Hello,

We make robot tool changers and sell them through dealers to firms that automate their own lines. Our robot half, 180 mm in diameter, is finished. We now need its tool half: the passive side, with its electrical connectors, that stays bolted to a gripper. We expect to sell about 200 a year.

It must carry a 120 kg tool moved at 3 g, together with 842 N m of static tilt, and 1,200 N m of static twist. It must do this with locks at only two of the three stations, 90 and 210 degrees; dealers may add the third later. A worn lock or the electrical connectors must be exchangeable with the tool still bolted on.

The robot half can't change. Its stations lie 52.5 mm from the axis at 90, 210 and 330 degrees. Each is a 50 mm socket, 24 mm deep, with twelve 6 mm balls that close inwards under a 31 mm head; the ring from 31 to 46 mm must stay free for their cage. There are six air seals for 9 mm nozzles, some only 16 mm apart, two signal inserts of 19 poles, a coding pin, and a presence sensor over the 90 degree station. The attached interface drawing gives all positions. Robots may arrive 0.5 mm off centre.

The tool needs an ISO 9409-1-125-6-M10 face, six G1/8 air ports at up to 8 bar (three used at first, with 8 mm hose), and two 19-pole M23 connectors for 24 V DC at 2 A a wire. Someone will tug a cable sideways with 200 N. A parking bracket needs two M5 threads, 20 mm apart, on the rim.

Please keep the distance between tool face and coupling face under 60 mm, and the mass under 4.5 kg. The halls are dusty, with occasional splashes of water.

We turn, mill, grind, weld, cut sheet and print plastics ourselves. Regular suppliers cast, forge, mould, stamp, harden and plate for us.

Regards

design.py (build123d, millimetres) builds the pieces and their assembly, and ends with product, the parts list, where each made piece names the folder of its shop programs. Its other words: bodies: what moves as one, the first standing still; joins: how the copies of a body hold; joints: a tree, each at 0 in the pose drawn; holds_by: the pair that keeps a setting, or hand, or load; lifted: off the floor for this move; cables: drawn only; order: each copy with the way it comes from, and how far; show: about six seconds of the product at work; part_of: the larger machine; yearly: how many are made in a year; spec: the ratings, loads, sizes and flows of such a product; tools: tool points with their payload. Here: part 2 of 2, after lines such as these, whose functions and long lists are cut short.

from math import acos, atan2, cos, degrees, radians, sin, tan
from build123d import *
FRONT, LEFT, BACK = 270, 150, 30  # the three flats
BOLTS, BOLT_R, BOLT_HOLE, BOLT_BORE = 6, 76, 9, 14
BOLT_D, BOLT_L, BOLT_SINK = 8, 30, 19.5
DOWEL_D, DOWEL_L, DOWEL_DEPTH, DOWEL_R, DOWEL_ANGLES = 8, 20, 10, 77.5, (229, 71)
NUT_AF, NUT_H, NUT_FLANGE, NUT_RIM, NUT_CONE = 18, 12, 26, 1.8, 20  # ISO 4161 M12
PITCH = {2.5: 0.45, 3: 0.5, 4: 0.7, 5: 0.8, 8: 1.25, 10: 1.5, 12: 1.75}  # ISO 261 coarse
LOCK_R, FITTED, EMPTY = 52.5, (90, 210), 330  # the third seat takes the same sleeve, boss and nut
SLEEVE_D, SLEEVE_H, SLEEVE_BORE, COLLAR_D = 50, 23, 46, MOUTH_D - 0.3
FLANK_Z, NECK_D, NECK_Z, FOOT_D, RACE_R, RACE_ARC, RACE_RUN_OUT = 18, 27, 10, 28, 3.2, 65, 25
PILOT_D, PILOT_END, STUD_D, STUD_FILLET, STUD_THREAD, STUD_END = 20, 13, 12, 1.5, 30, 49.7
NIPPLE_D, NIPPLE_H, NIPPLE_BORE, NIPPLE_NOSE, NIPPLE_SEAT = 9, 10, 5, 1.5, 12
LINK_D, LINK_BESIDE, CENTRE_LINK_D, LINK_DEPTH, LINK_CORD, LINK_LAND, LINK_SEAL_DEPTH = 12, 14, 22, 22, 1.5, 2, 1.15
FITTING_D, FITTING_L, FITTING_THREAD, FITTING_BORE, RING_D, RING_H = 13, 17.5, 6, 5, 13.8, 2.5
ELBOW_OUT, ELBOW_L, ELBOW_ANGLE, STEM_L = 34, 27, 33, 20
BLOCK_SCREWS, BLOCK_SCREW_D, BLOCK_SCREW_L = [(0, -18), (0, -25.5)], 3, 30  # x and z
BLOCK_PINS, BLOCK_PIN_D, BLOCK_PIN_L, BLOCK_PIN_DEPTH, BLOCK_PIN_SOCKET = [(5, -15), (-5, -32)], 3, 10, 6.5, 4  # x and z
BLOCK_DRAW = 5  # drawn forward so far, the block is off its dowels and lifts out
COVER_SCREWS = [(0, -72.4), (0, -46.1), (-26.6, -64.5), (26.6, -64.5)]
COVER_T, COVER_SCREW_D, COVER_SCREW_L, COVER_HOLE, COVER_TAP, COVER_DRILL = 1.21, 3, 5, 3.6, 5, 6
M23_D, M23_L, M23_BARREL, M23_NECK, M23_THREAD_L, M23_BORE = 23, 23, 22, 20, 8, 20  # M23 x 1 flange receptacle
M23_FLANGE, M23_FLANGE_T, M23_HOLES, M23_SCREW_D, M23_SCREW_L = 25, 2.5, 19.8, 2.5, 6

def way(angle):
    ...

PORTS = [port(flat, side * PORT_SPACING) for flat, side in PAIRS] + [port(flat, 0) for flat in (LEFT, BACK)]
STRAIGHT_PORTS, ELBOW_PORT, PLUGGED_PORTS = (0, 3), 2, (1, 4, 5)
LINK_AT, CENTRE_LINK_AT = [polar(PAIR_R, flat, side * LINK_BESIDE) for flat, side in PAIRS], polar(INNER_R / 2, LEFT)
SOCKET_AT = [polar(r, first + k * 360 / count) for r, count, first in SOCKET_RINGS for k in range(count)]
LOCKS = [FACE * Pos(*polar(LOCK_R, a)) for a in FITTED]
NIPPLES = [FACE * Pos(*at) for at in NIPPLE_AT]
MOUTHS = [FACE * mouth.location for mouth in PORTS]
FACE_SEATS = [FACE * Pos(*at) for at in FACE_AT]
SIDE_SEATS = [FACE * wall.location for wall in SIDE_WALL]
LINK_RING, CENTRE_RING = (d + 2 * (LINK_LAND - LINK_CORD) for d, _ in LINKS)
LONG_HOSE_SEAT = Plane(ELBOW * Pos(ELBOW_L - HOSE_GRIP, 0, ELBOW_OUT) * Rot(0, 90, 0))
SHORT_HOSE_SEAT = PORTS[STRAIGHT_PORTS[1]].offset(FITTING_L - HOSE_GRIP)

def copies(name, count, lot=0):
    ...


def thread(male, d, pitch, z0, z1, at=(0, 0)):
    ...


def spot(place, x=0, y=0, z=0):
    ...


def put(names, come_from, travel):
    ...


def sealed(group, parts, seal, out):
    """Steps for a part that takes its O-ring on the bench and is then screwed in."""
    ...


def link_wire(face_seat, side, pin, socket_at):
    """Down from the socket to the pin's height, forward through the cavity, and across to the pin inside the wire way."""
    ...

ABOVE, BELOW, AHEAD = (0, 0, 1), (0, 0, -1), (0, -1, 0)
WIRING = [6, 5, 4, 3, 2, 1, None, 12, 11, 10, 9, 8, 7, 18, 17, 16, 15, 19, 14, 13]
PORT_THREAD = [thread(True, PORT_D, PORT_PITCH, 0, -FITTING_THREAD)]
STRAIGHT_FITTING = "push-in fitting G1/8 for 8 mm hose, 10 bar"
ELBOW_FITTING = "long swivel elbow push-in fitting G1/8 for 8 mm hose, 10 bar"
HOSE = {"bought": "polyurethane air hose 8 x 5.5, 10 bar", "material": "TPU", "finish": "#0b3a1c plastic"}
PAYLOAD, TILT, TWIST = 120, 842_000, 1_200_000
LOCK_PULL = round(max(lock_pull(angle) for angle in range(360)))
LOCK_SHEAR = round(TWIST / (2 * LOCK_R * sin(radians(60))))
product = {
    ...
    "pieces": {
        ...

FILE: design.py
        "Release ring": {"bought": STRAIGHT_FITTING, "material": "acetal (POM)", "finish": "#1c4f80 plastic", "grams": 0.4},
        "Elbow stem": {"bought": ELBOW_FITTING, "material": "brass C360", "finish": "nickel", "grams": 28, "threads": PORT_THREAD},
        "Elbow head": {"bought": ELBOW_FITTING, "material": "PBT-GF30", "finish": "black plastic", "grams": 6},
        "Port plug": {"bought": "blanking plug G1/8, hexagon socket", "material": "brass C360", "finish": "nickel", "grams": 6, "threads": PORT_THREAD},
        "Long hose": {**HOSE, "grams": 4},
        "Short hose": {**HOSE, "grams": 3.7},
        "Mounting screw": {"bought": f"ISO4762 M{BOLT_D}x{BOLT_L}", "finish": "blackened steel"},  # class 10.9, 30 N m
        "Block screw": {"bought": f"ISO4762 M{BLOCK_SCREW_D}x{BLOCK_SCREW_L}"},  # class 10.9, 1.3 N m
        "Cover screw": {"bought": f"ISO7380 M{COVER_SCREW_D}x{COVER_SCREW_L}"},
        "Shell screw": {"bought": f"ISO4762 M{M23_SCREW_D}x{M23_SCREW_L}"},
        # The boss is tightened into its nut with 90 N m on a greased shoulder: 28 to 42 kN of preload, 24 at least once it has settled
        "Boss nut": {"bought": f"hexagon flange nut ISO 4161 M{STUD_D}, class 10", "material": "bolt steel 23MnB4", "finish": "zinc steel", "grams": 22,
                     "threads": [thread(False, STUD_D, PITCH[STUD_D], 0, NUT_H)]},
        "Dowel": {"bought": f"ISO2338 {DOWEL_D}x{DOWEL_L}"},
        "Block dowel": {"bought": f"ISO2338 {BLOCK_PIN_D}x{BLOCK_PIN_L}"},
        "Link O-ring": {"bought": f"ORING {LINK_RING:g}x{LINK_CORD}", "material": "rubber NBR"},
        "Centre O-ring": {"bought": f"ORING {CENTRE_RING:g}x{LINK_CORD}", "material": "rubber NBR"},
        "Nipple O-ring": {"bought": "ORING 8.5x1", "material": "rubber NBR"},
        "Port O-ring": {"bought": "ORING 10x1", "material": "rubber NBR"},
        "Face O-ring": {"bought": "ORING 13x1", "material": "rubber NBR"},
        "Side O-ring": {"bought": "ORING 21x1", "material": "rubber NBR"},
    },
    "bodies": {"tool half": ["Body-1"], "elbow": ["Elbow head-1", "Long hose-1"]},
    # Screws, boss nuts and nipples are set with medium thread locker; it is listed as no join
    "joins": [
        ["Sensor target-1", "Locking boss-1", "press"],
        ["Top plate-1", "Electrical housing-1", "glue"],  # acrylic transfer tape
        ["Label-1", "Top plate-1", "glue"],
        # The hoses are held by the claws of their fittings' collets, drawn as a ridge in each bore
        ["Long hose-1", "Elbow head-1", "clamp"],
        ["Short hose-1", "Straight fitting-2", "clamp"],
        *[[name, "Body-1", "press"] for name in copies("Dowel", 2) + copies("Block dowel", 2)],
        # The inserts are sold with their contacts pressed in and held by barbs
        *[[name, f"Face insert-{k + 1}", "press"] for k in range(2) for name in copies("Socket contact", 20, k)],
        *[[name, f"Side insert-{k + 1}", "press"] for k in range(2) for name in copies("Signal pin", 16, k) + copies("Power pin", 3, k)],
    ],
    # The locks' pistons and balls belong to the robot half, so nothing here is driven.
    # The elbow turns all round; its range here ends where its hose meets the other one, which a hand would bend aside
    "joints": [{"name": "elbow swivel", "type": "hinge", "on": "tool half", "moves": "elbow", "at": spot(MOUTHS[ELBOW_PORT], z=STEM_L + 2),
                "axis": list(way(BACK)), "range": [-202, 136], "lifted": True, "holds_by": ["Elbow stem-1", "Elbow head-1"]}],
    # Supply: 24 V DC (PELV) and signals from the robot half, fused in the controller at 2 A a wire; this half has no load, board or sensor.
    # Each of the two leads has 19 wires of 0.25 mm2, from a keyed face insert to the keyed M23 receptacle in front of it
    # It is soldered, sleeved and tested on the bench. The wires are 60 mm long, and their slack lies in the cavity; they are drawn taut
    "cables": [link_wire(face_seat, side, pin, at) for face_seat, side in zip(FACE_SEATS, SIDE_SEATS) for pin, at in zip(WIRING, SOCKET_AT) if pin],
    "order": [
        {"put": ["Body-1"]},
        *[step for k in range(1, 7) for step in sealed(f"nipple {k}", [f"Air nipple-{k}"], f"Nipple O-ring-{k}", ABOVE)],
        put(copies("Dowel", 2), BELOW, 25),
        put(copies("Block dowel", 2), AHEAD, 60),
        put([*copies("Link O-ring", len(LINK_AT)), "Centre O-ring-1"], BELOW, 15),
        put(copies("Boss nut", 2), BELOW, 20),
        put(["Tool flange-1"], BELOW, 20),
        put(copies("Mounting screw", BOLTS), ABOVE, 75),
        put(copies("Locking sleeve", 2), ABOVE, 45),
        put(copies("Locking boss", 2), ABOVE, 80),
        put(["Sensor target-1"], ABOVE, 15),
        *[{"group": f"sockets {k + 1}", "steps": [
            {"put": [f"Face insert-{k + 1}", *copies("Socket contact", 20, k)]},
            put([f"Face O-ring-{k + 1}"], ABOVE, 20)]} for k in range(2)],
        *[{"group": f"receptacle {k + 1}", "steps": [
            {"put": [f"Side shell-{k + 1}", f"Side insert-{k + 1}", *copies("Signal pin", 16, k), *copies("Power pin", 3, k)]},
            put([f"Side O-ring-{k + 1}"], (0, 1, 0), 15)]} for k in range(2)],
        {"group": "electrical block", "steps": [
            {"put": ["Electrical housing-1"]},
            put(["Top plate-1"], ABOVE, 20),
            # A finished lead goes in through the wire way, face insert first, which is stood up in the cavity; only its last move is listed
            put(["@sockets 1"], BELOW, 50),
            put(["@sockets 2"], BELOW, 50),
            put(copies("Face shell", 2), ABOVE, 30),
            put(["@receptacle 1"], AHEAD, 30),
            put(["@receptacle 2"], AHEAD, 30),
            put(copies("Shell screw", 8), AHEAD, 35),
            put(copies("Cover gasket", 2), BELOW, 10),
            put(["Wiring cover-1"], BELOW, 10),
            put(copies("Cover screw", len(COVER_SCREWS)), BELOW, 15)]},
        {"put": ["@electrical block"], "path": [[0, -BLOCK_DRAW, 0], [0, 0, 70]]},
        put(copies("Block screw", 2), AHEAD, 70),
        *[step for n, k in enumerate(PLUGGED_PORTS, 1) for step in sealed(f"plug {n}", [f"Port plug-{n}"], f"Port O-ring-{k + 1}", PORTS[k].z_dir)],
        *[step for n, k in enumerate(STRAIGHT_PORTS, 1)
          for step in sealed(f"fitting {n}", [f"Straight fitting-{n}", f"Release ring-{n}"], f"Port O-ring-{k + 1}", PORTS[k].z_dir)],
        *sealed("elbow fitting", ["Elbow stem-1", "Elbow head-1"], f"Port O-ring-{ELBOW_PORT + 1}", way(BACK)),
        put(["Long hose-1"], LONG_HOSE_SEAT.z_dir, 30),
        put(["Short hose-1"], SHORT_HOSE_SEAT.z_dir, 30),
        put(["Label-1"], ABOVE, 15),
    ],
    "show": [{"move": {"elbow swivel": 130}, "seconds": 2.5}, {"move": {"elbow swivel": -45}, "seconds": 2.5}, {"move": {"elbow swivel": 0}, "seconds": 1}],
    "tools": [{"on": "Tool flange-1", "at": [0, 0, 0], "payload_kg": PAYLOAD}],
    "spec": {
        "grams": 3600,
        "volts": 24,
        "mates": [["Tool flange-1", "PCD 125"], ["Tool flange-1", "M10"], ["Body-1", "G1/8"]],
        "loads": [{"on": name, "newtons": LOCK_PULL, "way": [0, 0, 1], "at": spot(place, z=FLANK_Z)} for name, place in zip(copies("Locking boss", 2), LOCKS)]
        + [{"on": name, "newtons": LOCK_SHEAR, "way": list(way(angle)), "at": spot(place, z=SLEEVE_H / 2)}
           for name, place, angle in zip(copies("Locking sleeve", 2), LOCKS, (LEFT, EMPTY))]
        + [{"on": name, "newtons": 200, "way": [0, 0, -1], "at": spot(place, z=M23_L)} for name, place in zip(copies("Side shell", 2), SIDE_SEATS)],
        "flows": [{"of": "air", "bar": 8, "in": spot(nipple, z=NIPPLE_H - 1), "bore": 3.5,
                   "out": spot(mouth, z=-FITTING_THREAD - 2 if k in PLUGGED_PORTS else FITTING_L - 1)}
                  for k, (nipple, mouth) in enumerate(zip(NIPPLES, MOUTHS))],
    },
}
